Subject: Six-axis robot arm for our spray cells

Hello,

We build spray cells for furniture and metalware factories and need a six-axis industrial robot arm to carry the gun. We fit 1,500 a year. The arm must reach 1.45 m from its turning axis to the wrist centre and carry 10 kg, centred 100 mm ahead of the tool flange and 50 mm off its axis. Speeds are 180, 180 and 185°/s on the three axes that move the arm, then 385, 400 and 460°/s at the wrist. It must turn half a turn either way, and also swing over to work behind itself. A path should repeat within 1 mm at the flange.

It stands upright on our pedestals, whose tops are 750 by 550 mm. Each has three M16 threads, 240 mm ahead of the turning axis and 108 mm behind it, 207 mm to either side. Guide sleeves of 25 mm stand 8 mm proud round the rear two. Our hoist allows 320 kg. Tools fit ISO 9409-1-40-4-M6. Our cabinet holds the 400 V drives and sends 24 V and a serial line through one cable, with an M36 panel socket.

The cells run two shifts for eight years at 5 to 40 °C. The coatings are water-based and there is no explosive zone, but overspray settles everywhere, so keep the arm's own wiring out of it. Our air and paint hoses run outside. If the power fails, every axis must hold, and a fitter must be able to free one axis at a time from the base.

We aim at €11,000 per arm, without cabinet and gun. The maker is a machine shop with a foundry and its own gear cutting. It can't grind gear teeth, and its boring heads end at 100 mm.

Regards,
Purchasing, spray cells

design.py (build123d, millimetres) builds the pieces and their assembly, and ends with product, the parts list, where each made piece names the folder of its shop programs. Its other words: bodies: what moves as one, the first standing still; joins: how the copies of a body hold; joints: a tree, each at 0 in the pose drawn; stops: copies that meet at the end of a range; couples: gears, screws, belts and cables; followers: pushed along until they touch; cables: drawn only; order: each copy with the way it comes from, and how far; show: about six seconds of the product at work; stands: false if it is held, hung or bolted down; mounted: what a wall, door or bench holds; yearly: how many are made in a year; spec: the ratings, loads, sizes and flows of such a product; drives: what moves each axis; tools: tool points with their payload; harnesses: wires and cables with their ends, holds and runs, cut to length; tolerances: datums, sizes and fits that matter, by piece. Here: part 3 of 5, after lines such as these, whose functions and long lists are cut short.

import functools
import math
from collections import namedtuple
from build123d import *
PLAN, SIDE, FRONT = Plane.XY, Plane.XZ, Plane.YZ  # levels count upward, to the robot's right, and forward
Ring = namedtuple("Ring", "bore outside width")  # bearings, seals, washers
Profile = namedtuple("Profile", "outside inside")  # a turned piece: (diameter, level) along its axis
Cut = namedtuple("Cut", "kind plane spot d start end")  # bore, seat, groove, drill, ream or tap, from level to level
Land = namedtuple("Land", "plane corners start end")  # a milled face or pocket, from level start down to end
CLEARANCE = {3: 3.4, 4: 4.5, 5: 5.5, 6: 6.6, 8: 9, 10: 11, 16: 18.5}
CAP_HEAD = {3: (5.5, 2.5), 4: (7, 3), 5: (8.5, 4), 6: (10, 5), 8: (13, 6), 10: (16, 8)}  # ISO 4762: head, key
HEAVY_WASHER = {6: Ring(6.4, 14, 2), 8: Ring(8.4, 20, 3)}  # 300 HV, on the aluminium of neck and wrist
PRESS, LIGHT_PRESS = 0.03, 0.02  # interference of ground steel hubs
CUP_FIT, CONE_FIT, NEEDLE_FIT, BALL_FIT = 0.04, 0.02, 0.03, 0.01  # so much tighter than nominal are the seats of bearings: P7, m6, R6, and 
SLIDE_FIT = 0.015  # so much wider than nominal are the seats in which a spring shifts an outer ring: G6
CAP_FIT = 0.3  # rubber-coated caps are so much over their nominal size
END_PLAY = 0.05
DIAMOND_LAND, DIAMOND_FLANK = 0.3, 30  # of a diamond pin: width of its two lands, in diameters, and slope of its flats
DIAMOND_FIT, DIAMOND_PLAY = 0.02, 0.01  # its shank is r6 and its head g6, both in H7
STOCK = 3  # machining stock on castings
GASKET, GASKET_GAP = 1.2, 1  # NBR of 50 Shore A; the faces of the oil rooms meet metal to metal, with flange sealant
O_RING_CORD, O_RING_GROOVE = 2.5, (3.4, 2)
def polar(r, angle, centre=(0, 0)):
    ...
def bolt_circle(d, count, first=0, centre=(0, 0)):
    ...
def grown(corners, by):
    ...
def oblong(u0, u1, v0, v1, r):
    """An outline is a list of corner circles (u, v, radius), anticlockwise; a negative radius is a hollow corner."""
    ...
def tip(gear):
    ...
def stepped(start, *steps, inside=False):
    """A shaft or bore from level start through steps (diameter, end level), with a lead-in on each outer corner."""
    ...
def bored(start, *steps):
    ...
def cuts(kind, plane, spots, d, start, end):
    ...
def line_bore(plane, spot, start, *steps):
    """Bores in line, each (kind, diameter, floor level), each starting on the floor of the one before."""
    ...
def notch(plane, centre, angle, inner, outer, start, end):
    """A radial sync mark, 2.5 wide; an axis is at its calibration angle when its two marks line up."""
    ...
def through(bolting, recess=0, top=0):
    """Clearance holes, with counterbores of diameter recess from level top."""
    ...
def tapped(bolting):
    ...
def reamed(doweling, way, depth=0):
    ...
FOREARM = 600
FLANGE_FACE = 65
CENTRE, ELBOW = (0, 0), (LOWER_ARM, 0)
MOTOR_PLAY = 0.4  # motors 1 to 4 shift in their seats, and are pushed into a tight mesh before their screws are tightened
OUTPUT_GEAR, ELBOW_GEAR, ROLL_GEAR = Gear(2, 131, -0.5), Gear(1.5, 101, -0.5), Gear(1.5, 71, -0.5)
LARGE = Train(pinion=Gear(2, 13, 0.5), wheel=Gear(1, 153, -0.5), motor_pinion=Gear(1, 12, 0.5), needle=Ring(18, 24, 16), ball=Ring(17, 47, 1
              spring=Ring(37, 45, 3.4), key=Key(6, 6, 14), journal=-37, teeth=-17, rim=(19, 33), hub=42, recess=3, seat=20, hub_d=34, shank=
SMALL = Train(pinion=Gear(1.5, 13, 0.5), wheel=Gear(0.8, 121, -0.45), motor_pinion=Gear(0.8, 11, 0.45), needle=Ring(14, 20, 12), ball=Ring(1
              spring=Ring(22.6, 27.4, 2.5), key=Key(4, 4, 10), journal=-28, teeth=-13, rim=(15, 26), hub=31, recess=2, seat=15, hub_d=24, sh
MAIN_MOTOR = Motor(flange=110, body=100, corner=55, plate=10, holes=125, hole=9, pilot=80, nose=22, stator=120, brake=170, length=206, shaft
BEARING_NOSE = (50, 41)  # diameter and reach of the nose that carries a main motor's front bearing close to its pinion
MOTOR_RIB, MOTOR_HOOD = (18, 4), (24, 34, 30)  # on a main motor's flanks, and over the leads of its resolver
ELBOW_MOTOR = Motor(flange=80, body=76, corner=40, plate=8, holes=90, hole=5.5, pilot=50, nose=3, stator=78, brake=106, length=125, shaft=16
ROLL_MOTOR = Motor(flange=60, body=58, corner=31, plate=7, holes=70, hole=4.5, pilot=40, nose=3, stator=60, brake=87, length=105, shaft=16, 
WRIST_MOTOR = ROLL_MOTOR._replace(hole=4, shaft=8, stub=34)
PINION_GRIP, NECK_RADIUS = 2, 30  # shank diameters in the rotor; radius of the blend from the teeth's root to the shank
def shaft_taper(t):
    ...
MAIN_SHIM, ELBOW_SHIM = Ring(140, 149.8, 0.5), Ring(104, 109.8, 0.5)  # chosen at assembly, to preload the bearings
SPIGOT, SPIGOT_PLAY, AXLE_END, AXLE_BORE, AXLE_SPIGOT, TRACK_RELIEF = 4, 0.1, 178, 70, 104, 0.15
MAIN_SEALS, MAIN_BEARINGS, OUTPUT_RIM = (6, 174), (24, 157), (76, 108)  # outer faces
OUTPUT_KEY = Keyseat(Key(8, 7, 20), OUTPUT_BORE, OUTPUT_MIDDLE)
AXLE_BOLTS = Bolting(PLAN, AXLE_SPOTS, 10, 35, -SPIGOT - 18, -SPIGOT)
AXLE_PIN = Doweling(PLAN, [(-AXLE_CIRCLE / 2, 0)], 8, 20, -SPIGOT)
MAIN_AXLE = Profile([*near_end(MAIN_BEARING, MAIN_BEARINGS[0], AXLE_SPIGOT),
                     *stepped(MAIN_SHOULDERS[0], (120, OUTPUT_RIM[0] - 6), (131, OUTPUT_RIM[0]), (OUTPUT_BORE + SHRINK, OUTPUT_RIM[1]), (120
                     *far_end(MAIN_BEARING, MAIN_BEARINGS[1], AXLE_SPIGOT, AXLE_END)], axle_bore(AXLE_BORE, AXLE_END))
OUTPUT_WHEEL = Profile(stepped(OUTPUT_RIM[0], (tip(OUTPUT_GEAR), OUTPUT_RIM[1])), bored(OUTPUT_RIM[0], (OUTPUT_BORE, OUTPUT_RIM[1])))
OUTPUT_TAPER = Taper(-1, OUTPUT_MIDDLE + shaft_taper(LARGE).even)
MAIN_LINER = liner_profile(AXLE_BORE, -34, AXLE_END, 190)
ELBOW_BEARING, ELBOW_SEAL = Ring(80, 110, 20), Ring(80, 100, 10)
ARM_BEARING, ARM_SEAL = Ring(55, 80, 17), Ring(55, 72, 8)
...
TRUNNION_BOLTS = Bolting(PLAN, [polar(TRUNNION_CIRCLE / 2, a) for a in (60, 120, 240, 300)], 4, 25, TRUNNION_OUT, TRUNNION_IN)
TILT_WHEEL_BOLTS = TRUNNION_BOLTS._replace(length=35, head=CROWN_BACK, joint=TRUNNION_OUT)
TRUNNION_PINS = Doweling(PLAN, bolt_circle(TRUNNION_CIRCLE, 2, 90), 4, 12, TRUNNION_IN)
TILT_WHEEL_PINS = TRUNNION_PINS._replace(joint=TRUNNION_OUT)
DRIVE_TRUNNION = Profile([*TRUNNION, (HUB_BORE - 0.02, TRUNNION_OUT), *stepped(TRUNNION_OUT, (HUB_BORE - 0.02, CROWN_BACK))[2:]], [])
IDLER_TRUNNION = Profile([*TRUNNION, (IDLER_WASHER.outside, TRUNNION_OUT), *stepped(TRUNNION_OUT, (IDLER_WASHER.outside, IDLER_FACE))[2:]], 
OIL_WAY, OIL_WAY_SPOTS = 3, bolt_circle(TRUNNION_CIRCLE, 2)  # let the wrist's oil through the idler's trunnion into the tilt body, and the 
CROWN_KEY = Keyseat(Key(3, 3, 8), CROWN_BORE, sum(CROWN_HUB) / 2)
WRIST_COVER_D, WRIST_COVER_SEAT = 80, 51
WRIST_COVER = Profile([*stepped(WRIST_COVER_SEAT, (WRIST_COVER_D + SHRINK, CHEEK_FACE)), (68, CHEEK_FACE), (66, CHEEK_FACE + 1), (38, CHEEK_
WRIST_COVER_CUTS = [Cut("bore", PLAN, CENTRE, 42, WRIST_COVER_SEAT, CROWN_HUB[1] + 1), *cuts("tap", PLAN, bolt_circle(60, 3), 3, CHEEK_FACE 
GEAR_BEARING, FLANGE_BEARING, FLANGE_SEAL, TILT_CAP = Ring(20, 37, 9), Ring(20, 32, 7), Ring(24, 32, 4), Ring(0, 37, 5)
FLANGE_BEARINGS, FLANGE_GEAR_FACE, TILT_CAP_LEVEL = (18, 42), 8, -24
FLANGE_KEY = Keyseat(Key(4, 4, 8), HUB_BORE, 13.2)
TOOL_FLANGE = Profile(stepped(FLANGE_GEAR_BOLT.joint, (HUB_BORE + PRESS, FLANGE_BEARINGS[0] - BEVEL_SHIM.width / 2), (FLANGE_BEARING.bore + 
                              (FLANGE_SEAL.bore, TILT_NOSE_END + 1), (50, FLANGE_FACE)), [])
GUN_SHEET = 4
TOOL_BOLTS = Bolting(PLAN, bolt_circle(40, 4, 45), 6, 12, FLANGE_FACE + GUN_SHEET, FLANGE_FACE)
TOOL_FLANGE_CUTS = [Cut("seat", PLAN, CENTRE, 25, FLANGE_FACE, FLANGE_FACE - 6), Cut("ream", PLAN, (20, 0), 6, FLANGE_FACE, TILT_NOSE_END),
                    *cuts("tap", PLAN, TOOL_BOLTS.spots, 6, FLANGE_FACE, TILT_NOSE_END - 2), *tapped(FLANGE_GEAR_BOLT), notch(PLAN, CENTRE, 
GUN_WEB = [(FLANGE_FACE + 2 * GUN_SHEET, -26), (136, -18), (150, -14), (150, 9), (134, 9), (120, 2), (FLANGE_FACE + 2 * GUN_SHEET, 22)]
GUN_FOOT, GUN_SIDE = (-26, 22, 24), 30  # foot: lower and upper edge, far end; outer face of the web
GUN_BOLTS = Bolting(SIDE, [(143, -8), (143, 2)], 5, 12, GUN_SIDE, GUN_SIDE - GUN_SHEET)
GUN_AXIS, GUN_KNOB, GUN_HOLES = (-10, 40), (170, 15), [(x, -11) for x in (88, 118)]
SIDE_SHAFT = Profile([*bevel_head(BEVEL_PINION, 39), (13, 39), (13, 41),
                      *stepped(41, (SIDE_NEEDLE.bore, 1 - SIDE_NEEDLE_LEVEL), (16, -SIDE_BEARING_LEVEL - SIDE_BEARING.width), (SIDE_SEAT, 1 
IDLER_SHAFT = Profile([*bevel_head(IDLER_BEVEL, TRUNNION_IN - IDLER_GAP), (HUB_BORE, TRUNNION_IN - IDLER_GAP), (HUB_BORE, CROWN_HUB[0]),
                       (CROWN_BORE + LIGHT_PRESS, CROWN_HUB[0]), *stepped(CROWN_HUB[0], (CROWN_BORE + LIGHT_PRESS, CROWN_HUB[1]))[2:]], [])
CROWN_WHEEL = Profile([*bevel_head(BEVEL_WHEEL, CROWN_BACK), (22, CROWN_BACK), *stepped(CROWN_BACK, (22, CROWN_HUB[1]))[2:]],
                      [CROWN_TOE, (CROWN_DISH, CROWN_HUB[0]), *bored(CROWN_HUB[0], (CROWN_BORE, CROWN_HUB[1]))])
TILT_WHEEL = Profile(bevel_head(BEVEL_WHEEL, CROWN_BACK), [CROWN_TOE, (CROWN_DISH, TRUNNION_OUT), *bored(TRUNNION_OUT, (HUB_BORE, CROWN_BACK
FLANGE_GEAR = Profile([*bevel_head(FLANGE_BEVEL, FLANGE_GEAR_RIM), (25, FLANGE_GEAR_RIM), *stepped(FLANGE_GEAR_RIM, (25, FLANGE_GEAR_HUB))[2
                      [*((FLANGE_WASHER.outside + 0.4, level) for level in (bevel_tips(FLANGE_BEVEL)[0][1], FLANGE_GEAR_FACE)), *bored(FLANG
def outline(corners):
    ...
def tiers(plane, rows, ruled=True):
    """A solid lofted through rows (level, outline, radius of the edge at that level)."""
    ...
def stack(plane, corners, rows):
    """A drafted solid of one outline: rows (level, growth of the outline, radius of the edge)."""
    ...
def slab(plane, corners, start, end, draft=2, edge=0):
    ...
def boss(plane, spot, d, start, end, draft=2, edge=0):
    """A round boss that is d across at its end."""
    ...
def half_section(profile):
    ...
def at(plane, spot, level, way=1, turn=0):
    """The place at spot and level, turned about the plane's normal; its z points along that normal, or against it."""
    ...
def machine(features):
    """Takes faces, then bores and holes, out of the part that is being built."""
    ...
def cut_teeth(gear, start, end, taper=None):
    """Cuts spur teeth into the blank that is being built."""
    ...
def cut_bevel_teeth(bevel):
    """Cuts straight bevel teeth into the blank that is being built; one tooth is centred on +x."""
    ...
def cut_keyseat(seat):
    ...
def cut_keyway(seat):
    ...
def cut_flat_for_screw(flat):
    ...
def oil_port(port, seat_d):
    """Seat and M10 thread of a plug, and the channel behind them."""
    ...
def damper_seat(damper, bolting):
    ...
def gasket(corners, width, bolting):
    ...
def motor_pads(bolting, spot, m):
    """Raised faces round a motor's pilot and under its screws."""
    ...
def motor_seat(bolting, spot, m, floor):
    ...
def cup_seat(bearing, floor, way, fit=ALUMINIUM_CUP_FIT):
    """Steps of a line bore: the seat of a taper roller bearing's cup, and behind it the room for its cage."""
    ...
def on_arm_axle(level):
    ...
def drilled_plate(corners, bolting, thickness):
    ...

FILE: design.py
# ================================================================ gears of axes 1 to 4
MAIN_AXLE_CUTS = [*tapped(AXLE_BOLTS), *reamed(AXLE_PIN, 1)]
ELBOW_AXLE_CUTS = [*tapped(ELBOW_AXLE_BOLTS), *reamed(ELBOW_AXLE_PIN, 1)]
SPINDLE_CUTS = [*tapped(TUBE_BOLTS._replace(plane=PLAN)), *reamed(TUBE_PIN._replace(plane=PLAN), -1)]


def make_main_liner():
    return revolved(*MAIN_LINER)


def make_elbow_liner():
    return revolved(*ELBOW_LINER)


def make_main_axle():
    with BuildPart() as axle:
        revolve(half_section(MAIN_AXLE), Axis.Z)
        cut_keyseat(OUTPUT_KEY)
        machine(MAIN_AXLE_CUTS)
    return axle.part


def make_output_wheel():
    with BuildPart() as wheel:
        revolve(half_section(OUTPUT_WHEEL), Axis.Z)
        cut_keyway(OUTPUT_KEY)
        cut_teeth(OUTPUT_GEAR, *OUTPUT_RIM, OUTPUT_TAPER)
    return wheel.part


def intermediate_shaft(train):
    with BuildPart() as shaft:
        revolve(half_section(shaft_profile(train)), Axis.Z)
        cut_keyseat(wheel_key(train))
        cut_teeth(train.pinion, train.teeth, train.rim[0] + train.recess, shaft_taper(train))
    return shaft.part


def intermediate_wheel(train):
    with BuildPart() as wheel:
        revolve(half_section(wheel_profile(train)), Axis.Z)
        cut_keyway(wheel_key(train))
        cut_teeth(train.wheel, *train.rim)
    return wheel.part


def motor_pinion(train, motor):
    with BuildPart() as pinion:
        revolve(half_section(pinion_profile(train, motor)), Axis.Z)
        machine([cross_hole(train, motor, train.shank)])
        cut_teeth(train.motor_pinion, *pinion_teeth(train))
    return pinion.part


def make_large_shaft():
    return intermediate_shaft(LARGE)


def make_large_wheel():
    return intermediate_wheel(LARGE)


def make_large_pinion():
    return motor_pinion(LARGE, MAIN_MOTOR)


def make_small_shaft():
    return intermediate_shaft(SMALL)


def make_small_wheel():
    return intermediate_wheel(SMALL)


def make_small_pinion():
    return motor_pinion(SMALL, ELBOW_MOTOR)


def make_elbow_axle():
    with BuildPart() as axle:
        revolve(half_section(ELBOW_AXLE), Axis.Z)
        machine(ELBOW_AXLE_CUTS)
        cut_teeth(ELBOW_GEAR, *ELBOW_RIM, ELBOW_TAPER)
    return axle.part


ROLL_WHEEL = Profile(stepped(ROLL_RIM[0], (tip(ROLL_GEAR), ROLL_RIM[1])), bored(ROLL_RIM[0], (ROLL_BORE, ROLL_RIM[1])))


def make_roll_wheel():
    with BuildPart() as wheel:
        revolve(half_section(ROLL_WHEEL), Axis.Z)
        cut_keyway(ROLL_KEY)
        cut_teeth(ROLL_GEAR, *ROLL_RIM, ROLL_TAPER)
    return wheel.part


def make_spindle():
    with BuildPart() as spindle:
        revolve(half_section(SPINDLE), Axis.Z)
        cut_keyseat(ROLL_KEY)
        machine(SPINDLE_CUTS)
    return spindle.part


# ================================================================ lower arm
def arm_beam(wall=0):
    inner, outer = ARM_FACES
    rows = [(x, grown([(14 - outer, low + 17, 14), (-inner - 16, low + 16, 16), (-inner - 16, high - 16, 16), (14 - outer, high - 17, 14)], -wall), 0) for x, low, high in ARM_ROWS]
    return tiers(FRONT, rows, ruled=False)


def lower_arm_body():
    with BuildPart() as body:
        add(arm_beam())
        add(stack(SIDE, [(*CENTRE, 0)], SHOULDER_HUB))
        add(stack(SIDE, [(*ELBOW, 0)], ELBOW_HUB))
        add(slab(SIDE, SHOULDER_LUG, ARM_FACES[0] + 4, SHOULDER_DAMPER.level + 3, 3, 2))
        add(slab(SIDE, ELBOW_LUG, ARM_FACES[0] + 4, ELBOW_DAMPER.level + 5, 3, 2))
        add(boss(SIDE, ACCESS_SPOT, ACCESS_CAP.outside + 10, ARM_FACES[0] + 2, ARM_FACES[0] - STOCK, draft=10))
    return body.part


def lower_arm_rooms():
    with BuildPart() as room:
        add(arm_beam(ARM_WALL))
        add([boss(SIDE, CENTRE, 150, HUB_FACE, SHOULDER_BOLTS.head + 2, draft=20), boss(SIDE, ELBOW, 120, HUB_FACE, ELBOW_BOLTS.head + 2, draft=20)], mode=Mode.SUBTRACT)
        for spot, cap, bolting, bore in ((CENTRE, SHOULDER_CAP, SHOULDER_BOLTS, AXLE_BORE), (ELBOW, ELBOW_CAP, ELBOW_BOLTS, ELBOW_BORE)):
            add(boss(SIDE, spot, cap.outside - 2 * STOCK, 275, bolting.head + STOCK, draft=0))
            add(boss(SIDE, spot, bore - 2 * STOCK, 180, HUB_FACE - 25, draft=0))
        add(boss(SIDE, ACCESS_SPOT, ACCESS_CAP.outside - 2 * STOCK, 180, HUB_FACE - 25, draft=0))
        add([boss(SIDE, s, 14, 160, FOOT_CLIP.joint + 2) for s in FOOT_CLIP.spots], mode=Mode.SUBTRACT)
        add(slab(SIDE, [(*s, 8) for s in MIDDLE_CLIP.spots + ARM_BOND.spots], ARM_FACES[1] - 2, MIDDLE_CLIP.joint - 2), mode=Mode.SUBTRACT)
    return [room.part]

LOWER_ARM_CUTS = [
    *line_bore(SIDE, CENTRE, HUB_FACE - STOCK - 1, ("bore", 176, HUB_FACE), ("seat", AXLE_SPIGOT, SHOULDER_BOLTS.joint), ("bore", AXLE_BORE, SHOULDER_BOLTS.head + 4)),
    *line_bore(SIDE, ELBOW, HUB_FACE - STOCK - 1, ("bore", 152, HUB_FACE), ("seat", ELBOW_SPIGOT, ELBOW_BOLTS.joint), ("bore", ELBOW_BORE, ELBOW_BOLTS.head + 4)),
    *line_bore(SIDE, ACCESS_SPOT, ARM_FACES[0] - STOCK - 1, ("bore", 78, ARM_FACES[0] - 1), ("seat", ACCESS_CAP.outside, ARM_FACES[0] - 1 + ACCESS_CAP.width)),
    *reamed(SHOULDER_PIN, 1, 22), *reamed(ELBOW_PIN, 1, 20),
    *line_bore(SIDE, CENTRE, SHOULDER_HUB[-1][0], ("bore", 160, SHOULDER_HUB_FACE), ("seat", SHOULDER_CAP.outside, SHOULDER_CAP_FLOOR)),
    Cut("seat", SIDE, ELBOW, ELBOW_CAP.outside, ELBOW_HUB[-1][0], ELBOW_CAP_FLOOR),
    *through(SHOULDER_BOLTS, 22, SHOULDER_BOLTS.head + 4), *cuts("bore", SIDE, ELBOW_BOLTS.spots, 17, ELBOW_BOLTS.head + 4, ELBOW_BOLTS.head),
    *cuts("drill", SIDE, ELBOW_BOLTS.spots, CLEARANCE[8], ELBOW_BOLTS.joint, ELBOW_BOLTS.head + STOCK + 1),
    *cuts("bore", SIDE, FOOT_CLIP.spots, 18, FOOT_CLIP.joint + 3, FOOT_CLIP.joint), *tapped(FOOT_CLIP), *tapped(ARM_BOND),
    *cuts("bore", SIDE, MIDDLE_CLIP.spots + ARM_BOND.spots, 22, MIDDLE_CLIP.joint - 3, MIDDLE_CLIP.joint), *tapped(MIDDLE_CLIP),
    notch(SIDE, CENTRE, -90, 80, 88, HUB_FACE - 0.5, HUB_FACE + 3), notch(SIDE, ELBOW, 0, 66, 76, HUB_FACE - 0.5, HUB_FACE + 3)]


def make_lower_arm():
    with BuildPart() as arm:
        add(lower_arm_body())
        add(lower_arm_rooms(), mode=Mode.SUBTRACT)
        machine(LOWER_ARM_CUTS)
    return arm.part


# ================================================================ upper arm
def elbow_housing_body():
    with BuildPart() as body:
        add(stack(SIDE, MOTOR_ROOM, [(ROOM_FACE - STOCK, 0, 0), (ROOM_FLOOR + 14, -3, 10)]))
        add(tiers(SIDE, [(ROOM_FLOOR - 4, ELBOW_CASE_ROOT, 0), (SPLIT_3 + STOCK, ELBOW_CASE, 0)]))
        add(tiers(FRONT, [(MOTOR_4_FACE - 4, NOSE_ROOT, 0), (SPLIT_4 + STOCK, NECK_FLANGE, 0)]))
        add(stack(SIDE, [(*SERVICE_SPOT, SERVICE_CAP.outside / 2)], [(20, -10, 0), (44, 5, 6), (SERVICE_LEVEL + 5, 3.5, 0)]))
    return body.part


def elbow_housing_rooms():
    with BuildPart() as motors:
        add(stack(SIDE, MOTOR_ROOM, [(ROOM_FACE - 25, -HOUSING_WALL, 0), (ROOM_FLOOR, -HOUSING_WALL - 2, 5)]))
        add(slab(FRONT, oblong(-150, 150, -150, 150, 5), MOTOR_4_FACE - 2, 200, draft=0), mode=Mode.SUBTRACT)
        add([boss(SIDE, CENTRE, 92, ROOM_FLOOR + 1, on_arm_axle(ELBOW_END), edge=4), boss(SIDE, MOTOR_3, 104, ROOM_FLOOR + 1, MOTOR_3_FACE + 1),
             boss(SIDE, SHAFT_3, 40, ROOM_FLOOR + 1, MOTOR_3_FACE + 0.5), *(boss(SIDE, s, 14, ROOM_FLOOR + 1, ROOM_CLIP.joint - 2) for s in ROOM_CLIP.spots + ROOM_BOND.spots)], mode=Mode.SUBTRACT)
        add(motor_pads(MOTOR_3_BOLTS, MOTOR_3, ELBOW_MOTOR), mode=Mode.SUBTRACT)
        add([boss(SIDE, s, 13, ROOM_FACE - STOCK, ROOM_FACE + 22, draft=0, edge=4) for s in ROOM_BOLTS.spots[1:-1]], mode=Mode.SUBTRACT)
    with BuildPart() as elbow:
        add(stack(SIDE, ELBOW_GEAR_ROOM, [(ELBOW_GEAR_FLOOR, 0, 2), (SPLIT_3 + 25, 0, 0)]))
        add(boss(SIDE, CENTRE, 53, 80, 20, draft=0))
    with BuildPart() as roll:
        add(slab(FRONT, ROLL_ROOM, SPLIT_4 + 25, PARTITION + 2, draft=0))
        add(stack(FRONT, [(*s, tip(SMALL.wheel) / 2 + 2.5) for s in (SHAFT_4, CENTRE)], [(PARTITION + 1.5, 0, 2), (WHEEL_4 - 5, 0, 2)]))
    return [motors.part, elbow.part, roll.part]


# The threads of motor 4 are cut from the oil room; their screws take thread sealant.
MOTOR_4_THREADS = [c for s in MOTOR_4_BOLTS.spots for c in line_bore(FRONT, s, PARTITION + 3, ("drill", 5.5, MOTOR_4_FACE + 9), ("tap", 4, MOTOR_4_FACE - 1.5))]
ELBOW_HOUSING_CUTS = [
    Land(SIDE, grown(MOTOR_ROOM, 4), ROOM_FACE - STOCK - 1, ROOM_FACE), *tapped(ROOM_BOLTS), *tapped(BRACKET_BOLTS),
    Land(SIDE, oblong(MOTOR_4_FACE - 24, MOTOR_4_FACE, MOTOR_4[1] - 50, MOTOR_4[1] + 50, 10), ROOM_FACE - 1, -2),
    *motor_seat(MOTOR_3_BOLTS, MOTOR_3, ELBOW_MOTOR, ELBOW_GEAR_FLOOR + 3),
    *cuts("bore", SIDE, ROOM_CLIP.spots + ROOM_BOND.spots, 22, ROOM_CLIP.joint - 3, ROOM_CLIP.joint), *tapped(ROOM_CLIP), *tapped(ROOM_BOND),
    Land(SIDE, grown(ELBOW_CASE, 24), SPLIT_3 + STOCK + 1, SPLIT_3), *tapped(COVER_3_BOLTS), *reamed(COVER_3_PINS, -1),
    *line_bore(SIDE, SERVICE_SPOT, SERVICE_LEVEL + 5, ("seat", SERVICE_CAP.outside, SERVICE_LEVEL), ("drill", 20, 42)),
    *line_bore(SIDE, CENTRE, ELBOW_GEAR_FLOOR + 1, ("bore", 88, WHEEL_3 - SMALL.hub), *cup_seat(ARM_BEARING, on_arm_axle(ELBOW_BEARINGS[1]), -1),
               ("seat", ARM_SEAL.outside, on_arm_axle(ELBOW_SEALS[1])), ("bore", ARM_SEAL.bore + 4, on_arm_axle(ELBOW_END + 1))),
    *line_bore(SIDE, SHAFT_3, ELBOW_GEAR_FLOOR + 1, ("bore", 36, WHEEL_3 - SMALL.hub), ("seat", SMALL.ball.outside + SLIDE_FIT, WHEEL_3 - ball_floor(SMALL))),
    Land(FRONT, grown(NECK_FLANGE, 6), SPLIT_4 + STOCK + 1, SPLIT_4), *tapped(NECK_BOLTS), *reamed(NECK_PINS, -1),
    Land(FRONT, [(*CENTRE, 21), (*SHAFT_4, 18)], PARTITION + 4, PARTITION), Cut("seat", FRONT, SHAFT_4, SMALL.ball.outside + SLIDE_FIT, PARTITION, WHEEL_4 - ball_floor(SMALL)),
    *line_bore(FRONT, CENTRE, PARTITION, ("seat", TUBE_SEAL.outside, PARTITION - TUBE_SEAL.width), ("bore", 24, MOTOR_4_FACE - 3)),
    *(c for port in ROLL_PORTS for c in oil_port(port, 22)),
    *line_bore(FRONT, MOTOR_4, PARTITION + 3, ("bore", 46, PARTITION), ("seat", ROLL_MOTOR.pilot + MOTOR_PLAY, MOTOR_4_FACE - 1)), *MOTOR_4_THREADS]


def make_elbow_housing():
    with BuildPart() as housing:
        add(elbow_housing_body())
        for room in elbow_housing_rooms():
            add(room, mode=Mode.SUBTRACT)
        machine(ELBOW_HOUSING_CUTS)
    return housing.part


def elbow_cover_body():
    with BuildPart() as body:
        add(stack(SIDE, ELBOW_CASE, [(SPLIT_3 - STOCK, 0, 0), (114, -1, 6), (123, -14, 0)]))
        add(stack(SIDE, ELBOW_DOME, [(112, 0, 0), (132, -9, 9)]))
        add(boss(SIDE, CENTRE, 134, 125, HUB_FACE - 2, draft=8, edge=2))
        add(boss(SIDE, SHAFT_3, 36, 125, 133, draft=10))
        add(slab(SIDE, oblong(84, ELBOW_DAMPER.outer + 1, -12, 12, 4), SPLIT_3 - STOCK, ELBOW_DAMPER.level + 2))
    return body.part


def elbow_cover_rooms():
    with BuildPart() as dish:
        add(stack(SIDE, ELBOW_GEAR_ROOM, [(SPLIT_3 - 25, -7, 0), (SPLIT_3 - STOCK, -6, 0), (124, -9, 3)]))
        add([boss(SIDE, CENTRE, 124, 130, SPLIT_3 - STOCK), boss(SIDE, SHAFT_3, 50, 130, SPLIT_3 - STOCK), *(boss(SIDE, p.spot, 30, 130, 116, draft=5) for p in ELBOW_PORTS)], mode=Mode.SUBTRACT)
        add(stack(SIDE, [(0, 0, ELBOW_BEARING.outside / 2)], [(SPLIT_3 - 6, -2.5, 0), (125, -4, 0), (130, -15, 0), (HUB_FACE + 25, -17, 0)]))
    return [dish.part]


ELBOW_COVER_CUTS = [
    Land(SIDE, grown(ELBOW_CASE, 24), SPLIT_3 - STOCK - 1, SPLIT_3), Land(SIDE, ELBOW_RELIEF, SPLIT_3, ELBOW_RELIEF_FLOOR),
    *line_bore(SIDE, CENTRE, ELBOW_RELIEF_FLOOR, *cup_seat(ELBOW_BEARING, on_arm_axle(ELBOW_BEARINGS[0] - ELBOW_SHIM.width), 1), ("seat", ELBOW_SEAL.outside, on_arm_axle(ELBOW_SEALS[0])),
               ("bore", ELBOW_SEAL.bore + 4, HUB_FACE - 1.5)),
    Cut("seat", SIDE, SHAFT_3, SMALL.needle.outside - NEEDLE_FIT, ELBOW_RELIEF_FLOOR, WHEEL_3 - needle_floor(SMALL)), *reamed(COVER_3_PINS, 1, 20),
    Land(SIDE, [(-162, -15, 11), (-162, 4, 11)], 134, COVER_3_BOLTS.head + 1), Cut("tap", SIDE, (-159, -15), 5, COVER_3_BOLTS.head + 1, SPLIT_3 + 5),
    *through(COVER_3_BOLTS, 15, 134), *(c for port in ELBOW_PORTS for c in oil_port(port, 22)),
    Land(SIDE, oblong(80, 122, -20, 20, 8), ELBOW_DAMPER.level + 3, ELBOW_DAMPER.level), *damper_seat(ELBOW_DAMPER, ELBOW_DAMPER_BOLT),
    notch(SIDE, CENTRE, 90, 61, 69, HUB_FACE - 1, HUB_FACE - 5)]


def make_elbow_cover():
    with BuildPart() as cover:
        add(elbow_cover_body())
        add(elbow_cover_rooms(), mode=Mode.SUBTRACT)
        machine(ELBOW_COVER_CUTS)
    return cover.part


MOTOR_COVER_FACE = ROOM_FACE - GASKET_GAP


def motor_cover_body():
    with BuildPart() as body:
        add(slab(SIDE, MOTOR_ROOM, MOTOR_COVER_FACE + STOCK, MOTOR_COVER_STEP, 6, 6))
        add(slab(SIDE, COVER_BULGE, MOTOR_COVER_FACE, MOTOR_COVER_TOP, 10, 8))
    return body.part


def motor_cover_rooms():
    with BuildPart() as dish:
        add(stack(SIDE, MOTOR_ROOM, [(MOTOR_COVER_FACE + 25, -8, 0), (MOTOR_COVER_FACE + STOCK, -7, 0), (MOTOR_COVER_STEP + 5, -9, 3)]))
        add(slab(SIDE, grown(COVER_BULGE, -5), MOTOR_COVER_FACE, MOTOR_COVER_TOP + 5, 10, 3))
        add([boss(SIDE, s, 18, MOTOR_COVER_TOP, MOTOR_COVER_FACE + STOCK, draft=3) for s in ROOM_BOLTS.spots], mode=Mode.SUBTRACT)
        add(boss(SIDE, COVER_CLIP.spots[0], 12, MOTOR_COVER_TOP, MOTOR_COVER_TOP + 16, draft=5), mode=Mode.SUBTRACT)
    return [dish.part]


MOTOR_COVER_CUTS = [Land(SIDE, grown(MOTOR_ROOM, 4), MOTOR_COVER_FACE + STOCK + 1, MOTOR_COVER_FACE), *through(ROOM_BOLTS, 11, MOTOR_COVER_STEP - 1), *tapped(COVER_CLIP)]


def make_motor_cover():
    with BuildPart() as cover:
        add(motor_cover_body())
        add(motor_cover_rooms(), mode=Mode.SUBTRACT)
        machine(MOTOR_COVER_CUTS)
    return cover.part


def make_motor_cover_gasket():
    return gasket(MOTOR_ROOM, 8, ROOM_BOLTS)


NEEDLE_BOSS = WHEEL_4 - SMALL.journal - SMALL.needle.width - 1


def neck_body():
    with BuildPart() as body:
        add(slab(FRONT, NECK_FLANGE, SPLIT_4 - STOCK, NECK_FLANGE_FRONT, 2, 4))
        add(stack(FRONT, [(0, 0, 0)], [(SPLIT_4 + 5, NECK_ROOT / 2 + 2, 0), (215, NECK_ROOT / 2 - 1, 0), (NECK_END + STOCK, NECK_TIP / 2, 0)]))
        add(boss(FRONT, SHAFT_4, 30, SPLIT_4, NEEDLE_BOSS - 2))
    return body.part


def neck_rooms():
    """The wall between the bearings is thick enough to feed the front seat while it freezes."""
    return [stack(FRONT, [(0, 0, ARM_BEARING.outside / 2 - 4)], [(SPLIT_4 - 25, 0, 0), (205, 0, 0), (215, 8, 0), (262, 5, 0), (272, 0, 0), (NECK_END + 25, 0, 0)])]


NECK_CUTS = [
    *(Land(FRONT, [(SHAFT_4[0] + side * u, SHAFT_4[1] + side * v, r) for u, v, r in ((-100, -15, 10), (-29, -15, 10), (0, 0, -17), (29, -15, 10), (100, -15, 10), (100, 130, 10), (-100, 130, 10))],
           SPLIT_4 - STOCK - 1, SPLIT_4) for side in (1, -1)),
    *line_bore(FRONT, SHAFT_4, NEEDLE_BOSS - 3, ("bore", 34, NEEDLE_BOSS), ("seat", SMALL.needle.outside - NEEDLE_FIT, WHEEL_4 - needle_floor(SMALL))),
    *line_bore(FRONT, CENTRE, SPLIT_4, *cup_seat(ARM_BEARING, ROLL_BEARINGS[0], 1)), *reamed(NECK_PINS, 1),
    *cuts("drill", FRONT, NECK_BOLTS.spots, CLEARANCE[6], SPLIT_4, NECK_FLANGE_FRONT + 1),
    *line_bore(FRONT, CENTRE, NECK_END + STOCK + 1, ("bore", 108, NECK_END), ("seat", ROLL_SEAL.outside, NECK_END - ROLL_SEAL.width - 1), *cup_seat(ARM_BEARING, ROLL_BEARINGS[1], -1)),
    notch(FRONT, CENTRE, 90, *ROLL_MARK, NECK_END + 0.5, NECK_END - 3),
    *cuts("bore", FRONT, NECK_BOLTS.spots, HEAVY_WASHER[NECK_BOLTS.size].outside + 1, NECK_FLANGE_FRONT + 20, NECK_BOLTS.head)]


def make_neck():
    with BuildPart() as neck:
        add(neck_body())
        add(neck_rooms(), mode=Mode.SUBTRACT)
        machine(NECK_CUTS)
    return neck.part


def motor_bracket_blank():
    t = BRACKET_SHEET
    with BuildPart() as bracket:
        with BuildSketch(PLAN.offset(BRACKET_FOOT[0])):
            with Locations((BRACKET_FACE + 2 * t, BRACKET_BEND)):
                Circle(2 * t)
                Circle(t, mode=Mode.SUBTRACT)
                Rectangle(2 * t, 2 * t, align=(Align.MAX, Align.MIN), mode=Mode.INTERSECT)
            with Locations((BRACKET_FACE + 2 * t, BRACKET_SOLE)):
                Rectangle(BRACKET_TOE - BRACKET_FACE - 2 * t, t, align=Align.MIN)
        extrude(amount=BRACKET_FOOT[1] - BRACKET_FOOT[0])
        with BuildSketch(FRONT.offset(BRACKET_FACE)):
            Polygon(*BRACKET_PLATE, align=None)
            with Locations(MOTOR_5, MOTOR_6):
                Circle(WRIST_MOTOR.pilot / 2 + 0.1, mode=Mode.SUBTRACT)
            with Locations(*WRIST_MOTOR_BOLTS.spots):
                Circle(CLEARANCE[4] / 2, mode=Mode.SUBTRACT)
        extrude(amount=t)
        with BuildSketch(SIDE.offset(-BRACKET_TOP)):
            with Locations(*BRACKET_BOLTS.spots):
                SlotCenterToCenter(BRACKET_SLOT, CLEARANCE[BRACKET_BOLTS.size], rotation=90)
        extrude(amount=t, mode=Mode.SUBTRACT)
    return bracket.part


def make_motor_bracket():
    """Carries the motors of axes 5 and 6."""
    with BuildPart() as bracket:
        add(motor_bracket_blank())
        machine(tapped(STAY_BOLTS))
    return bracket.part


STAY_THREAD = Cut("tap", FRONT, *STAY_CLIP.spots, STAY_CLIP.size, STAY_BACK, STAY_BACK + 2 * STAY_SHEET)


def harness_bracket_blank():
    t, (low, high) = STAY_SHEET, STAY_EDGES
    with BuildPart() as blank:
        with BuildSketch(PLAN.offset(low)):
            with Locations((STAY_BACK + 2 * t, STAY_TOP - 2 * t)):
                Circle(2 * t)
                Circle(t, mode=Mode.SUBTRACT)
                Rectangle(2 * t, 2 * t, align=(Align.MAX, Align.MIN), mode=Mode.INTERSECT)
            with Locations((STAY_BACK, STAY_END)):
                Rectangle(t, STAY_TOP - 2 * t - STAY_END, align=Align.MIN)
        extrude(amount=high - low)
        with BuildSketch(SIDE.offset(-STAY_TOP)):
            Polygon(*STAY_FOOT, align=None)
        extrude(amount=t)
        machine(through(STAY_BOLTS))
    return blank.part


def make_harness_bracket():
    with BuildPart() as bracket:
        add(harness_bracket_blank())
        machine([STAY_THREAD])
    return bracket.part


def make_bracket_shim():
    return drilled_plate(oblong(MOTOR_4_FACE, BRACKET_TOE, *BRACKET_FOOT, 2), BRACKET_BOLTS, BRACKET_SHIM)


# ================================================================ forearm and wrist
def forearm_tube_body():
    return stack(FRONT, [(0, 0, 0)], [(TUBE_START - STOCK, NECK_TIP / 2, 0), (425, 48.5, 14), (443, COLLAR / 2, 12), (TUBE_END + STOCK, COLLAR / 2, 0)])


def forearm_tube_rooms():
    floor = TUBE_BOLTS.head + 2
    with BuildPart() as room:
        add(stack(FRONT, [(0, 0, 0)], [(floor, 43, 4), (415, 41.5, 0), (430, CARRIER_D / 2 - STOCK, 0), (TUBE_END + 25, CARRIER_D / 2 - STOCK, 0)]))
        add(boss(FRONT, CENTRE, 26, TUBE_START - 25, floor + 5, draft=0))
    return [room.part]


FOREARM_TUBE_CUTS = [
    *line_bore(FRONT, CENTRE, TUBE_END + STOCK + 1, ("bore", COLLAR + 6, TUBE_END), ("seat", CARRIER_D, CARRIER_BACK)),
    *cuts("bore", FRONT, TUBE_BOLTS.spots, 14, TUBE_BOLTS.head + 3, TUBE_BOLTS.head),
    *tapped(WRIST_BOLTS._replace(head=FOREARM + WRIST_BOLTS.head + HEAVY_WASHER[8].width, joint=TUBE_END)), *reamed(WRIST_PINS._replace(joint=TUBE_END), -1),
    *line_bore(FRONT, CENTRE, TUBE_START - STOCK - 1, ("bore", 108, TUBE_START), ("seat", ROLL_SEAL.bore + 0.04, TUBE_BOLTS.joint)),
    *cuts("drill", FRONT, TUBE_BOLTS.spots, CLEARANCE[6], TUBE_BOLTS.joint, TUBE_BOLTS.head + 1), *reamed(TUBE_PIN, 1), notch(FRONT, CENTRE, 90, *ROLL_MARK, TUBE_START - 0.5, TUBE_START + 3)]


def make_forearm_tube():
    with BuildPart() as tube:
        add(forearm_tube_body())
        add(forearm_tube_rooms(), mode=Mode.SUBTRACT)
        machine(FOREARM_TUBE_CUTS)
    return tube.part


def make_bearing_carrier():
    with BuildPart() as carrier:
        revolve(half_section(CARRIER), Axis.Z)
    return carrier.part


DRIVE_TUBE_CUTS = [Cut("ream", PLAN, CENTRE, ROD_NEEDLE.outside - NEEDLE_FIT, 0, ROD_NEEDLE.width + 1),
                   Cut("ream", PLAN, CENTRE, TUBE_SHANK.outside - PRESS, DRIVE_TUBE.width, DRIVE_TUBE.width - TUBE_SHANK.width - 1)]


def make_drive_tube():
    with BuildPart() as tube:
        revolve(half_section(Profile(stepped(0, (DRIVE_TUBE.outside, DRIVE_TUBE.width)), [(DRIVE_TUBE.bore, 0), (DRIVE_TUBE.bore, DRIVE_TUBE.width)])), Axis.Z)
        machine(DRIVE_TUBE_CUTS)
        cut_flat_for_screw(TUBE_FLAT)
        cut_keyseat(TUBE_SLOT)
        with Locations((0, 0, TUBE_GROOVE_END - TUBE_GROOVE.width)):
            add(ring(TUBE_GROOVE), mode=Mode.SUBTRACT)
    return tube.part


def make_drive_rod():
    with BuildPart() as rod:
        revolve(half_section(ROD), Axis.Z)
        cut_flat_for_screw(ROD_FLAT)
    return rod.part


def make_tube_pinion():
    with BuildPart() as pinion:
        revolve(half_section(TUBE_PINION), Axis.Z)
        cut_keyseat(TUBE_KEY)
        cut_teeth(CENTRE_GEAR, *TUBE_TEETH)
    return pinion.part


def make_rod_pinion():
    with BuildPart() as pinion:
        revolve(half_section(ROD_PINION), Axis.Z)
        cut_teeth(CENTRE_GEAR, *ROD_TEETH)
    return pinion.part


def make_side_wheel():
    with BuildPart() as wheel:
        revolve(half_section(SIDE_WHEEL), Axis.Z)
        cut_keyway(SIDE_KEY._replace(middle=SIDE_WHEEL_LENGTH / 2))
        cut_teeth(SIDE_GEAR, 0, SIDE_RIM)
    return wheel.part


def make_side_shaft():
    with BuildPart() as shaft:
        revolve(half_section(SIDE_SHAFT), Axis.Z)
        cut_keyseat(SIDE_KEY)
        machine(tapped(SIDE_BOLT))
        cut_bevel_teeth(BEVEL_PINION)
    return shaft.part


CROWN_HOLES = cuts("drill", PLAN, TRUNNION_BOLTS.spots, 9, CROWN_HUB[0], CROWN_BACK + 0.5)
TILT_WHEEL_HOLES = [*cuts("drill", PLAN, TILT_WHEEL_BOLTS.spots, CLEARANCE[4], TRUNNION_OUT, CROWN_BACK + 0.5), *reamed(TILT_WHEEL_PINS, 1, CROWN_BACK - TRUNNION_OUT + 0.5),
                    *cuts("tap", PLAN, bolt_circle(TRUNNION_CIRCLE, 2), 4, TRUNNION_OUT, CROWN_BACK + 1.5)]  # the threads are for jacking screws


def make_crown_wheel():
    with BuildPart() as wheel:
        revolve(half_section(CROWN_WHEEL), Axis.Z)
        machine(CROWN_HOLES)
        cut_keyway(CROWN_KEY)
        cut_bevel_teeth(BEVEL_WHEEL)
    return wheel.part


def make_tilt_wheel():
    with BuildPart() as wheel:
        revolve(half_section(TILT_WHEEL), Axis.Z)
        machine(TILT_WHEEL_HOLES)
        cut_bevel_teeth(BEVEL_WHEEL)
    return wheel.part


def make_idler_shaft():
    with BuildPart() as shaft:
        revolve(half_section(IDLER_SHAFT), Axis.Z)
        cut_keyseat(CROWN_KEY)
        cut_bevel_teeth(IDLER_BEVEL)
    return shaft.part

def make_flange_gear():
    with BuildPart() as gear:
        revolve(half_section(FLANGE_GEAR), Axis.Z)
        cut_keyway(FLANGE_KEY)
        cut_bevel_teeth(FLANGE_BEVEL)
    return gear.part


def wrist_fork_body():
    with BuildPart() as body:
        for x, wide, high, full in WRIST_ROWS:
            with BuildSketch(FRONT.offset(x)):
                with BuildLine():
                    Spline(*[(wide * u / reach, high * v / reach) for u, v in bolt_circle(2, 24, 90) for reach in [(abs(u) ** full + abs(v) ** full) ** (1 / full)]], periodic=True)
                make_face()
        loft()
        add(stack(SIDE, [(0, 0, CHEEK / 2)], [(-CHEEK_FACE - STOCK, 0, 6), (CHEEK_FACE + STOCK, 0, 6)]))
    return body.part


def wrist_fork_rooms():
    """Cored out, with stock all round."""
    half = FORK_HALF - STOCK
    with BuildPart() as room:
        add(slab(SIDE, oblong(WRIST_BOLTS.head + STOCK, 70, -85, 85, 5), -half, half, draft=0))
        add(slab(SIDE, oblong(WRIST_BACK, FORK_ROOT + 2 * STOCK, -BRIDGE_HALF - 2, BRIDGE_HALF + 2, 5), -FORK_HALF, FORK_HALF, draft=0), mode=Mode.SUBTRACT)
        add(boss(SIDE, CENTRE, TILT_SEAL.outside - 2 * STOCK, -CHEEK_FACE, CHEEK_FACE, draft=0))
        add(slab(FRONT, grown(WRIST_GEAR_ROOM, -STOCK), WRIST_BACK - 25, WRIST_POCKET - STOCK, draft=0))
        for side in (1, -1):
            add(boss(SIDE, CENTRE, WRIST_COVER_D - 2 - 2 * STOCK, side * (CHEEK_FLOOR + STOCK), side * (CHEEK_FACE + 25), draft=0))
            add(boss(FRONT, (side * SIDE_OFFSET, 0), 18, WRIST_BACK, -31, draft=0))
    return [room.part]


WRIST_FORK_CUTS = [
    Cut("bore", FRONT, CENTRE, COLLAR + 8, WRIST_BACK - STOCK - 1, WRIST_BACK),
    Land(FRONT, WRIST_GEAR_ROOM, WRIST_BACK - STOCK - 1, WRIST_POCKET),
    *line_bore(FRONT, CENTRE, WRIST_POCKET, ("seat", ROD_BEARING.outside, WRIST_POCKET + ROD_BEARING.width), ("bore", 17, WRIST_POCKET + ROD_BEARING.width + 2)),
    *(c for side in (-1, 1) for c in [
        *line_bore(FRONT, (side * SIDE_OFFSET, 0), WRIST_POCKET, ("seat", SIDE_BEARING.outside, SIDE_SEAT_FLOOR),
                   ("seat", SIDE_NEEDLE.outside - NEEDLE_FIT, SIDE_NEEDLE_LEVEL + SIDE_NEEDLE.width), ("bore", 21, FORK_ROOT), ("bore", 18.5, -28.8)),
        Cut("bore", FRONT, (side * SIDE_OFFSET, 0), SIDE_NEEDLE.outside + 0.2, SIDE_SEAT_FLOOR, SIDE_NEEDLE_LEVEL - 1),
        Cut("groove", FRONT, (side * SIDE_OFFSET, 0), SIDE_CIRCLIP.outside, SIDE_CLIP_LEVEL - 1.3, SIDE_CLIP_LEVEL)]),
    *cuts("drill", FRONT, WRIST_BOLTS.spots, CLEARANCE[8], WRIST_BACK, WRIST_BOLTS.head + 1), *reamed(WRIST_PINS, 1),
    *(c for side in (1, -1) for c in line_bore(SIDE, CENTRE, side * (CHEEK_FACE + 3), ("bore", CHEEK + 2, side * CHEEK_FACE), ("seat", WRIST_COVER_D, side * WRIST_COVER_SEAT),
                                               ("bore", WRIST_COVER_D - 2, side * CHEEK_FLOOR), ("seat", TILT_BEARING.outside, side * (CHEEK_FLOOR - TILT_BEARING.width)),
                                               ("seat", TILT_SEAL.outside, side * (FORK_HALF - 1)))),
    Land(SIDE, grown(MARK_PLATE, 1), CHEEK_FACE, MARK_BOLTS.joint), *tapped(MARK_BOLTS), notch(PLAN, CENTRE, -90, FORK_HALF - 1, FORK_HALF + 6, CHEEK / 2 + 1, CHEEK / 2 - 2),
    *(Land(PLAN, oblong(root, 60, -FORK_HALF, FORK_HALF, 10), side * top, side * floor) for side in (1, -1) for root, top, floor in ((WRIST_BOLTS.head, 64, BRIDGE_HALF), (FORK_ROOT, BRIDGE_HALF, -1))),
    *(c for s in WRIST_PLUGS for c in line_bore(PLAN, s, -56, ("bore", 13, -WRIST_PLUG_LEVEL), ("tap", 8, 10 - WRIST_PLUG_LEVEL), ("drill", 6.8, -10)))]


def make_wrist_fork():
    with BuildPart() as fork:
        add(wrist_fork_body())
        machine(WRIST_FORK_CUTS)
    return fork.part


def make_mark_plate():
    """Covers the milled seat on which the calibration gauge is set for axis 4."""
    return drilled_plate(MARK_PLATE, MARK_BOLTS, MARK_BOLTS.head - MARK_BOLTS.joint)


def make_wrist_cover():
    with BuildPart() as cover:
        revolve(half_section(WRIST_COVER), Axis.Z)
        machine(WRIST_COVER_CUTS)
    return cover.part


def tilt_body_body():
    with BuildPart() as body:
        add(stack(SIDE, [(0, 0, TILT_DRUM / 2)], [(-TILT_HALF - 2, -11, 0), (-14, -0.5, 8), (0, 0, 0), (14, -0.5, 8), (TILT_HALF + 2, -11, 0)]))
        add(boss(FRONT, CENTRE, TILT_NOSE, 0, TILT_NOSE_END + 2, draft=0))
    return body.part


TILT_BODY_CUTS = [
    *(c for side in (1, -1) for c in [*line_bore(SIDE, CENTRE, side * (TILT_HALF + 3), ("bore", 52, side * TILT_HALF), ("seat", TILT_BEARING.bore, side * TRUNNION_IN)),
                                      *tapped(TRUNNION_BOLTS._replace(plane=SIDE, head=side * TRUNNION_OUT, joint=side * TRUNNION_IN)),
                                      *reamed(TRUNNION_PINS._replace(plane=SIDE, joint=side * TRUNNION_IN), -side)]),
    Cut("seat", SIDE, CENTRE, 25.4, TRUNNION_IN, 10),  # passes the idler's pinion
    *cuts("drill", SIDE, OIL_WAY_SPOTS, OIL_WAY, TRUNNION_IN, GEAR_BEARING.outside / 2 - 1),
    notch(SIDE, CENTRE, 90, 23.5, 31, TILT_HALF + 0.5, TILT_HALF - 4), notch(SIDE, CENTRE, 0, TILT_NOSE_END - 4, TILT_NOSE_END + 3, TILT_HALF, TILT_NOSE / 2 - 1),
    *line_bore(FRONT, CENTRE, TILT_NOSE_END + 3, ("bore", 46, TILT_NOSE_END), ("seat", FLANGE_BEARING.outside - BALL_FIT, FLANGE_BEARINGS[1]), ("bore", 28, FLANGE_BEARINGS[0])),
    *line_bore(FRONT, CENTRE, -TILT_DRUM / 2 - 1, ("bore", 46, TILT_CAP_LEVEL), ("seat", GEAR_BEARING.outside - BALL_FIT, FLANGE_BEARINGS[0] + GEAR_BEARING.width))]


def make_tilt_body():
    with BuildPart() as tilt:
        add(tilt_body_body())
        machine(TILT_BODY_CUTS)
    return tilt.part


TRUNNION_CUTS = [*cuts("drill", PLAN, TRUNNION_BOLTS.spots, CLEARANCE[4], TRUNNION_IN, TRUNNION_OUT + 0.5), *reamed(TRUNNION_PINS, 1)]
IDLER_TRUNNION_CUTS = [*TRUNNION_CUTS, *cuts("drill", PLAN, OIL_WAY_SPOTS, OIL_WAY, TRUNNION_IN, TRUNNION_OUT + 0.5)]
DRIVE_TRUNNION_CUTS = [*TRUNNION_CUTS, *reamed(TILT_WHEEL_PINS, -1)]


def make_drive_trunnion():
    with BuildPart() as trunnion:
        revolve(half_section(DRIVE_TRUNNION), Axis.Z)
        machine(DRIVE_TRUNNION_CUTS)
    return trunnion.part


def make_idler_trunnion():
    with BuildPart() as trunnion:
        revolve(half_section(IDLER_TRUNNION), Axis.Z)
        machine(IDLER_TRUNNION_CUTS)
    return trunnion.part


def make_tool_flange():
    with BuildPart() as flange:
        revolve(half_section(TOOL_FLANGE), Axis.Z)
        cut_keyseat(FLANGE_KEY)
        machine(TOOL_FLANGE_CUTS)
    return flange.part


def make_gun_bracket():
    t, (low, high, end) = GUN_SHEET, GUN_FOOT
    with BuildPart() as bracket:
        with BuildSketch(PLAN.offset(low)):
            with Locations((FLANGE_FACE + 2 * t, 2 * t - GUN_SIDE)):
                Circle(2 * t)
                Circle(t, mode=Mode.SUBTRACT)
                Rectangle(2 * t, 2 * t, align=Align.MAX, mode=Mode.INTERSECT)
            with Locations((FLANGE_FACE, 2 * t - GUN_SIDE)):
                Rectangle(t, end + GUN_SIDE - 2 * t, align=Align.MIN)
        extrude(amount=high - low)
        with BuildSketch(SIDE.offset(GUN_SIDE - t)):
            Polygon(*GUN_WEB, align=None)
            with Locations(*GUN_HOLES):
                Circle(5, mode=Mode.SUBTRACT)
        extrude(amount=t)
        machine([*through(TOOL_BOLTS._replace(plane=FRONT)), *through(GUN_BOLTS)])
    return bracket.part


# ================================================================ bought parts
UPRIGHT = (Align.CENTER, Align.CENTER, Align.MIN)
HANGING = (Align.CENTER, Align.CENTER, Align.MAX)


@functools.cache
def ring(size):
    with BuildPart() as part:
        with BuildSketch():
            Circle(size.outside / 2)
            Circle(size.bore / 2, mode=Mode.SUBTRACT)
        extrude(amount=size.width)
    return part.part


def revolved(outside, inside=()):
    with BuildPart() as part:
        revolve(half_section(Profile(outside, inside)), Axis.Z)
    return part.part


def across(size, part):
    """The diameter that lies so far from a ring's bore to its outside."""
    return size.bore + part * (size.outside - size.bore)


@functools.cache
def cup(size):
    """Outer ring of a taper roller bearing, its back on z = 0."""
    return revolved([(size.outside, z) for z in (0, 0.8 * size.width)], [(across(size, 0.62), 0), (across(size, 0.86), 0.8 * size.width)])


@functools.cache
def cone(size):
    """Inner ring of a taper roller bearing, with its rollers as one cone, and the rim of their cage."""
    w = size.width
    cage = [(across(size, part), level * w) for part, level in ((0.25, 0), (0.25, 0.08), (0.5, 0.08), (0.5, -0.06), (0.57, -0.06))]
    return revolved([*cage, (across(size, 0.65) - 0.06, 0.1 * w), (across(size, 0.86) - 0.06, 0.8 * w), (across(size, 0.5), 0.9 * w), (across(size, 0.5), w)], [(size.bore, 0), (size.bore, w)])


def ball_track(size, shoulder, play):
    w = size.width
    return [(across(size, shoulder), 0), (across(size, shoulder), 0.1 * w), (across(size, 0.68) + play, 0.3 * w), (across(size, 0.8) + play, 0.5 * w),
            (across(size, 0.68) + play, 0.7 * w), (across(size, shoulder), 0.9 * w), (across(size, shoulder), w)]


@functools.cache
def outer_ring(size):
    return revolved([(size.outside, z) for z in (0, size.width)], ball_track(size, 0.7, 0.03))


@functools.cache
def inner_ring(size):
    """Inner ring of a ball bearing, with its balls as one ridge."""
    return revolved(ball_track(size, 0.32, -0.03), [(size.bore, z) for z in (0, size.width)])


def needle_bearing(size):
    return ring(Ring(size.bore + 0.06, size.outside, size.width))


@functools.cache
def lip_seal(size, under=0):
    """The air side lies on z = 0; the lip follows a track that is so much under its nominal size."""
    w = size.width
    return revolved([(size.outside, 0), (size.outside, w), (across(size, 0.75), w), (across(size, 0.75), 0.3 * w), (across(size, 0.35), 0.3 * w), (across(size, 0.35), 0.9 * w)],
                    [(across(size, 0.2), 0), (size.bore - under, 0.6 * w), (size.bore - under, 0.75 * w), (across(size, 0.15), 0.9 * w)])


@functools.cache
def sealing_cap(size):
    """The rim stands on z = 0."""
    d, w = size.outside + CAP_FIT, size.width
    return revolved([(d - 1, 0), (d, 0.5), (d, w - 1.2), (d - 2.4, w), (0, w)], [(d - 5, 0), (d - 5, w - 2), (0, w - 2)])


@functools.cache
def wave_spring(size):
    """Two turns of four waves, crest to crest, as fitted; it stands on z = 0."""
    t, angles = size.width / 8, range(0, 360, 15)
    rise = (size.width - 1.8 * t) / 4
    with BuildPart() as spring:
        for way, middle in ((1, rise), (-1, size.width - t - rise)):
            edges = [Edge.make_spline([(*polar(d / 2, a), middle + way * rise * math.cos(math.radians(4 * a))) for a in angles], periodic=True) for d in (size.bore + way * 0.1, size.outside - 0.1 - way * 0.1)]
            add(Solid.extrude(Face.make_surface_from_curves(*edges), (0, 0, t)))
    return spring.part


def hexagon(flats, level):
    with BuildSketch(Plane.XY.offset(level)) as sketch:
        RegularPolygon(flats / 2, 6, major_radius=False)
    return sketch.sketch


@functools.cache
def cap_screw(size, length):
    head, key = CAP_HEAD[size]
    with BuildPart() as screw:
        revolve(half_section(Profile([(0.85 * size, -length), (size, 0.5 - length), (size, 0), (head, 0), (head, 0.9 * size), (0.9 * head, size)], [])), Axis.Z)
        extrude(hexagon(key, size), -0.55 * size, mode=Mode.SUBTRACT)
    return screw.part


@functools.cache
def set_screw(size, length):
    with BuildPart() as screw:
        Cylinder(size / 2, length, align=HANGING)
        extrude(hexagon(size / 2, 0), -0.45 * min(size, length), mode=Mode.SUBTRACT)
    return screw.part


@functools.cache
def screw_plug(size, length):
    with BuildPart() as plug:
        Cylinder(size / 2, length, align=HANGING)
        Cylinder(size / 2 + 2, 3, align=UPRIGHT)
        extrude(hexagon(size / 2, 3), -4, mode=Mode.SUBTRACT)
    return plug.part


@functools.cache
def dowel(d, length):
    return revolved(stepped(0, (d, length)))


@functools.cache
def diamond_pin(d, length):
    """A round shank, a grinding relief, and a head that is cut back to two lands, on +y and -y."""
    land, r = DIAMOND_LAND * d / 2, d / 2
    slope = math.tan(math.radians(DIAMOND_FLANK))
    waist = land + math.sqrt(r ** 2 - land ** 2) * slope
    with BuildPart() as pin:
        revolve(half_section(Profile(stepped(0, (d + DIAMOND_FIT, length / 2), (0.7 * d, length / 2 + 1), (d - DIAMOND_PLAY, length)), [])), Axis.Z)
        with BuildSketch(Plane.XY.offset(length / 2)):
            Circle(d)
            Polygon((waist, 0), (0, waist / slope), (-waist, 0), (0, -waist / slope), align=None, mode=Mode.SUBTRACT)
        extrude(amount=length / 2, mode=Mode.SUBTRACT)
    return pin.part


@functools.cache
def parallel_key(key):
    with BuildPart() as part:
        with BuildSketch():
            SlotOverall(key.length, key.width)
        extrude(amount=key.height)
    return part.part


@functools.cache
def standoff(stud):
    with BuildPart() as part:
        extrude(hexagon(7, 0), STANDOFF)
        with Locations((0, 0, STANDOFF)):
            Cylinder(2, stud, align=HANGING, mode=Mode.SUBTRACT)
        Cylinder(2, stud, align=HANGING)
    return part.part


def make_board_nut():
    with BuildPart() as nut:
        extrude(hexagon(7, 0), 3.2)
        Hole(2)
    return nut.part


def make_panel_bush():
    with BuildPart() as bush:
        add(ring(PANEL_BUSH))
        with Locations((0, 0, PANEL_BUSH.width)):
            add(ring(BUSH_COLLAR))
    return bush.part


def damper_sleeve(damper):
    return ring(damper.sleeve._replace(outside=damper.sleeve.outside - END_PLAY))


@functools.cache
def circlip(size):
    with BuildPart() as part:
        add(ring(size))
        Box(size.outside, size.outside / 4, 5, align=(Align.MIN, Align.CENTER, Align.CENTER), mode=Mode.SUBTRACT)
    return part.part


def make_foot_bolt():
    with BuildPart() as bolt:
        extrude(hexagon(24, 0), 10)
        Cylinder(FOOT_BOLTS.size / 2, FOOT_TOP + FOOT_WASHER.width, align=HANGING)  # without the end that lies in the pedestal
    return bolt.part


def make_lock_nut():
    with BuildPart() as nut:
        revolve(half_section(Profile([(67, 0), (ROLL_NUT.outside, 3), (ROLL_NUT.outside, ROLL_NUT.width)], [(ROLL_NUT.bore, 0), (ROLL_NUT.bore, ROLL_NUT.width)])), Axis.Z)
        with PolarLocations(ROLL_NUT.outside / 2, 4):
            Box(6, 7, 3 * ROLL_NUT.width, mode=Mode.SUBTRACT)
    return nut.part


def motor_section(flats, corner, level):
    with BuildSketch(Plane.XY.offset(level)) as section:
        Rectangle(flats, flats)
        Circle(corner, mode=Mode.INTERSECT)
    return section.sketch


def motor_sockets(m):
    """The mouths of a motor's power and resolver sockets: M17 and M12 on the main motors, Micro-Fit 2 x 3 and 2 x 4 on the others"""
    if m is MAIN_MOTOR:
        return [at(FRONT, (u, -MOTOR_SOCKET), m.body / 2 + 20) for u in (-20, 5)]
    middle = Rot(0, 0, 45) * at(FRONT, (0, 11 - m.length), 39) if m is ELBOW_MOTOR else at(PLAN, CENTRE, -m.length - 7, -1)
    return [middle * Pos(u, 0, 0) for u in (-9, 8)]


def o_ring_bore(m):
    return m.pilot + 5


@functools.cache
def o_ring(bore, cord=O_RING_CORD):
    with BuildPart() as seal:
        Torus((bore + cord) / 2, cord / 2)
    return seal.part


@functools.cache
def motor_stator(m):
    """Case, flange and winding of a servomotor; the flange's face lies on z = 0, the shaft points to +z."""
    with BuildPart() as stator:
        extrude(motor_section(m.flange, m.holes / 2 + 0.9 * m.hole, 0), -m.plate)
        with PolarLocations(m.holes / 2, 4, start_angle=45):
            Hole(m.hole / 2)
        extrude(motor_section(m.body, m.corner, 0), -m.stator)
        Cylinder(m.pilot / 2 - 0.02, m.nose, align=UPRIGHT)
        if m is not WRIST_MOTOR:
            (width, depth), outside = O_RING_GROOVE, o_ring_bore(m) + 2 * O_RING_CORD + 0.1
            with Locations((0, 0, -depth)):
                add(ring(Ring(outside - 2 * width, outside, depth)), mode=Mode.SUBTRACT)
        if m is MAIN_MOTOR:  # bearing nose, side ribs, and connection box with its sockets
            Cylinder(BEARING_NOSE[0] / 2, BEARING_NOSE[1], align=UPRIGHT)
            with Locations((0, 0, -m.plate)):
                Box(MOTOR_RIB[0], m.body + 2 * MOTOR_RIB[1], m.stator - m.plate, align=HANGING)
            with Locations((m.body / 2 - 4, -9, -MOTOR_SOCKET)):
                Box(24, 50, 40)
            for mouth, plug in zip(motor_sockets(m), (21, 15)):
                with Locations(mouth):
                    Cylinder(plug / 2 + 1, 12, align=HANGING)
                    Cylinder(plug / 2 + 0.1, 2, align=HANGING, mode=Mode.SUBTRACT)
        Cylinder(m.shaft / 2 + 0.03, 3 * m.length, mode=Mode.SUBTRACT)
        with Locations((0, 0, -m.plate - 5)):
            Cylinder(0.27 * m.body + 0.5, m.stator - m.plate - 10, align=HANGING, mode=Mode.SUBTRACT)
    return stator.part


@functools.cache
def motor_rotor(m, train=None):
    with BuildPart() as rotor:
        with Locations((0, 0, m.stub)):
            Cylinder(m.shaft / 2, m.stub + m.length - 11, align=HANGING)
        if train:
            machine([Cut("bore", PLAN, CENTRE, train.shank, m.stub, m.stub - PINION_GRIP * train.shank), cross_hole(train, m, m.shaft)])
        else:
            cut_flat_for_screw(MOTOR_FLAT)
        with Locations((0, 0, -m.plate - 5 - END_PLAY)):  # magnets
            Cylinder(0.27 * m.body, m.stator - m.plate - 10 - 2 * END_PLAY, align=HANGING)
        with Locations((0, 0, -m.stator - 0.3)):  # brake disc
            Cylinder(0.36 * m.body, 3, align=HANGING)
    return rotor.part


@functools.cache
def motor_brake(m):
    with BuildPart() as brake:
        extrude(motor_section(m.body, m.corner, -m.stator), m.stator - m.brake)
        chamfer(brake.edges().group_by(Axis.Z)[0], 1.5)
        Cylinder(m.shaft / 2 + 1, 3 * m.length, mode=Mode.SUBTRACT)
        with Locations((0, 0, -m.stator)):
            Cylinder(0.36 * m.body + 1, 3.6, align=HANGING, mode=Mode.SUBTRACT)
    return brake.part


@functools.cache
def motor_resolver(m):
    """The round head that holds the resolver; on the small motors it carries the two sockets."""
    with BuildPart() as head:
        with Locations((0, 0, -m.brake)):
            Cylinder(0.42 * m.body, m.length - m.brake, align=HANGING)
            fillet(head.edges().group_by(Axis.Z)[0], 3)
            Cylinder(m.shaft / 2 + 0.5, m.length - m.brake - 10, align=HANGING, mode=Mode.SUBTRACT)
        if m is MAIN_MOTOR:
            with Locations((0.42 * m.body, 0, -m.brake)):
                Box(*MOTOR_HOOD, align=HANGING)
        else:
            for mouth, plug in zip(motor_sockets(m), (9.9, 12.9)):
                with Locations(mouth):
                    Box(plug + 2.6, 9.5, 11, align=HANGING)
                    Box(plug + 0.3, 7.2, 6, align=HANGING, mode=Mode.SUBTRACT)
    return head.part


def pulley_radius(teeth):
    return teeth * BELT_PITCH / (2 * math.pi) - BELT_CORD


@functools.cache
def pulley(teeth, bore):
    """The toothed rim stands on z = 0 and the hub on top of it, with a set screw on +x."""
    r = pulley_radius(teeth)
    with BuildPart() as part:
        with BuildSketch():
            Circle(r)
            with PolarLocations(r - 0.3, teeth):
                Circle(0.9, mode=Mode.SUBTRACT)
        extrude(amount=PULLEY_WIDTH)
        if teeth != SHAFT_PULLEY:
            with Locations((0, 0, 0), (0, 0, PULLEY_WIDTH - 0.7)):
                Cylinder(r + 2.5, 0.7, align=UPRIGHT)
        with Locations((0, 0, PULLEY_WIDTH)):
            Cylinder(bore / 2 + SET_SCREW[1], PULLEY_HUB, align=UPRIGHT)
        Hole(bore / 2 + 0.01)
        with Locations(Pos(0, 0, SET_SCREW_LEVEL) * Rot(0, 90, 0)):
            Cylinder(SET_SCREW[0] / 2, bore + SET_SCREW[1], align=UPRIGHT, mode=Mode.SUBTRACT)
    return part.part


def set_screw_place(bore):
    return Pos(bore / 2 - FLAT_DEPTH + SET_SCREW[1], 0, SET_SCREW_LEVEL) * Rot(0, 90, 0)


def timing_belt(teeth, apart):
    """Its teeth are left off"""
    loop = [(0, 0, pulley_radius(SHAFT_PULLEY)), (apart, 0, pulley_radius(teeth))]
    with BuildPart() as belt:
        with BuildSketch(Plane.XY.offset((PULLEY_WIDTH - BELT_WIDTH) / 2)):
            add(outline(grown(loop, BELT_BACK)))
            add(outline(grown(loop, 0.02)), mode=Mode.SUBTRACT)
        extrude(amount=BELT_WIDTH)
    return belt.part


MAIN_CLIP, ARM_CLIP, BOX_CLIP = 15, 12, 7  # bundle diameters


def clip_eye(d):
    """Where the bundle lies in a P-clip: it runs along x."""
    return Pos(0, d / 2 + 7, d / 2 + CLIP_TAB)
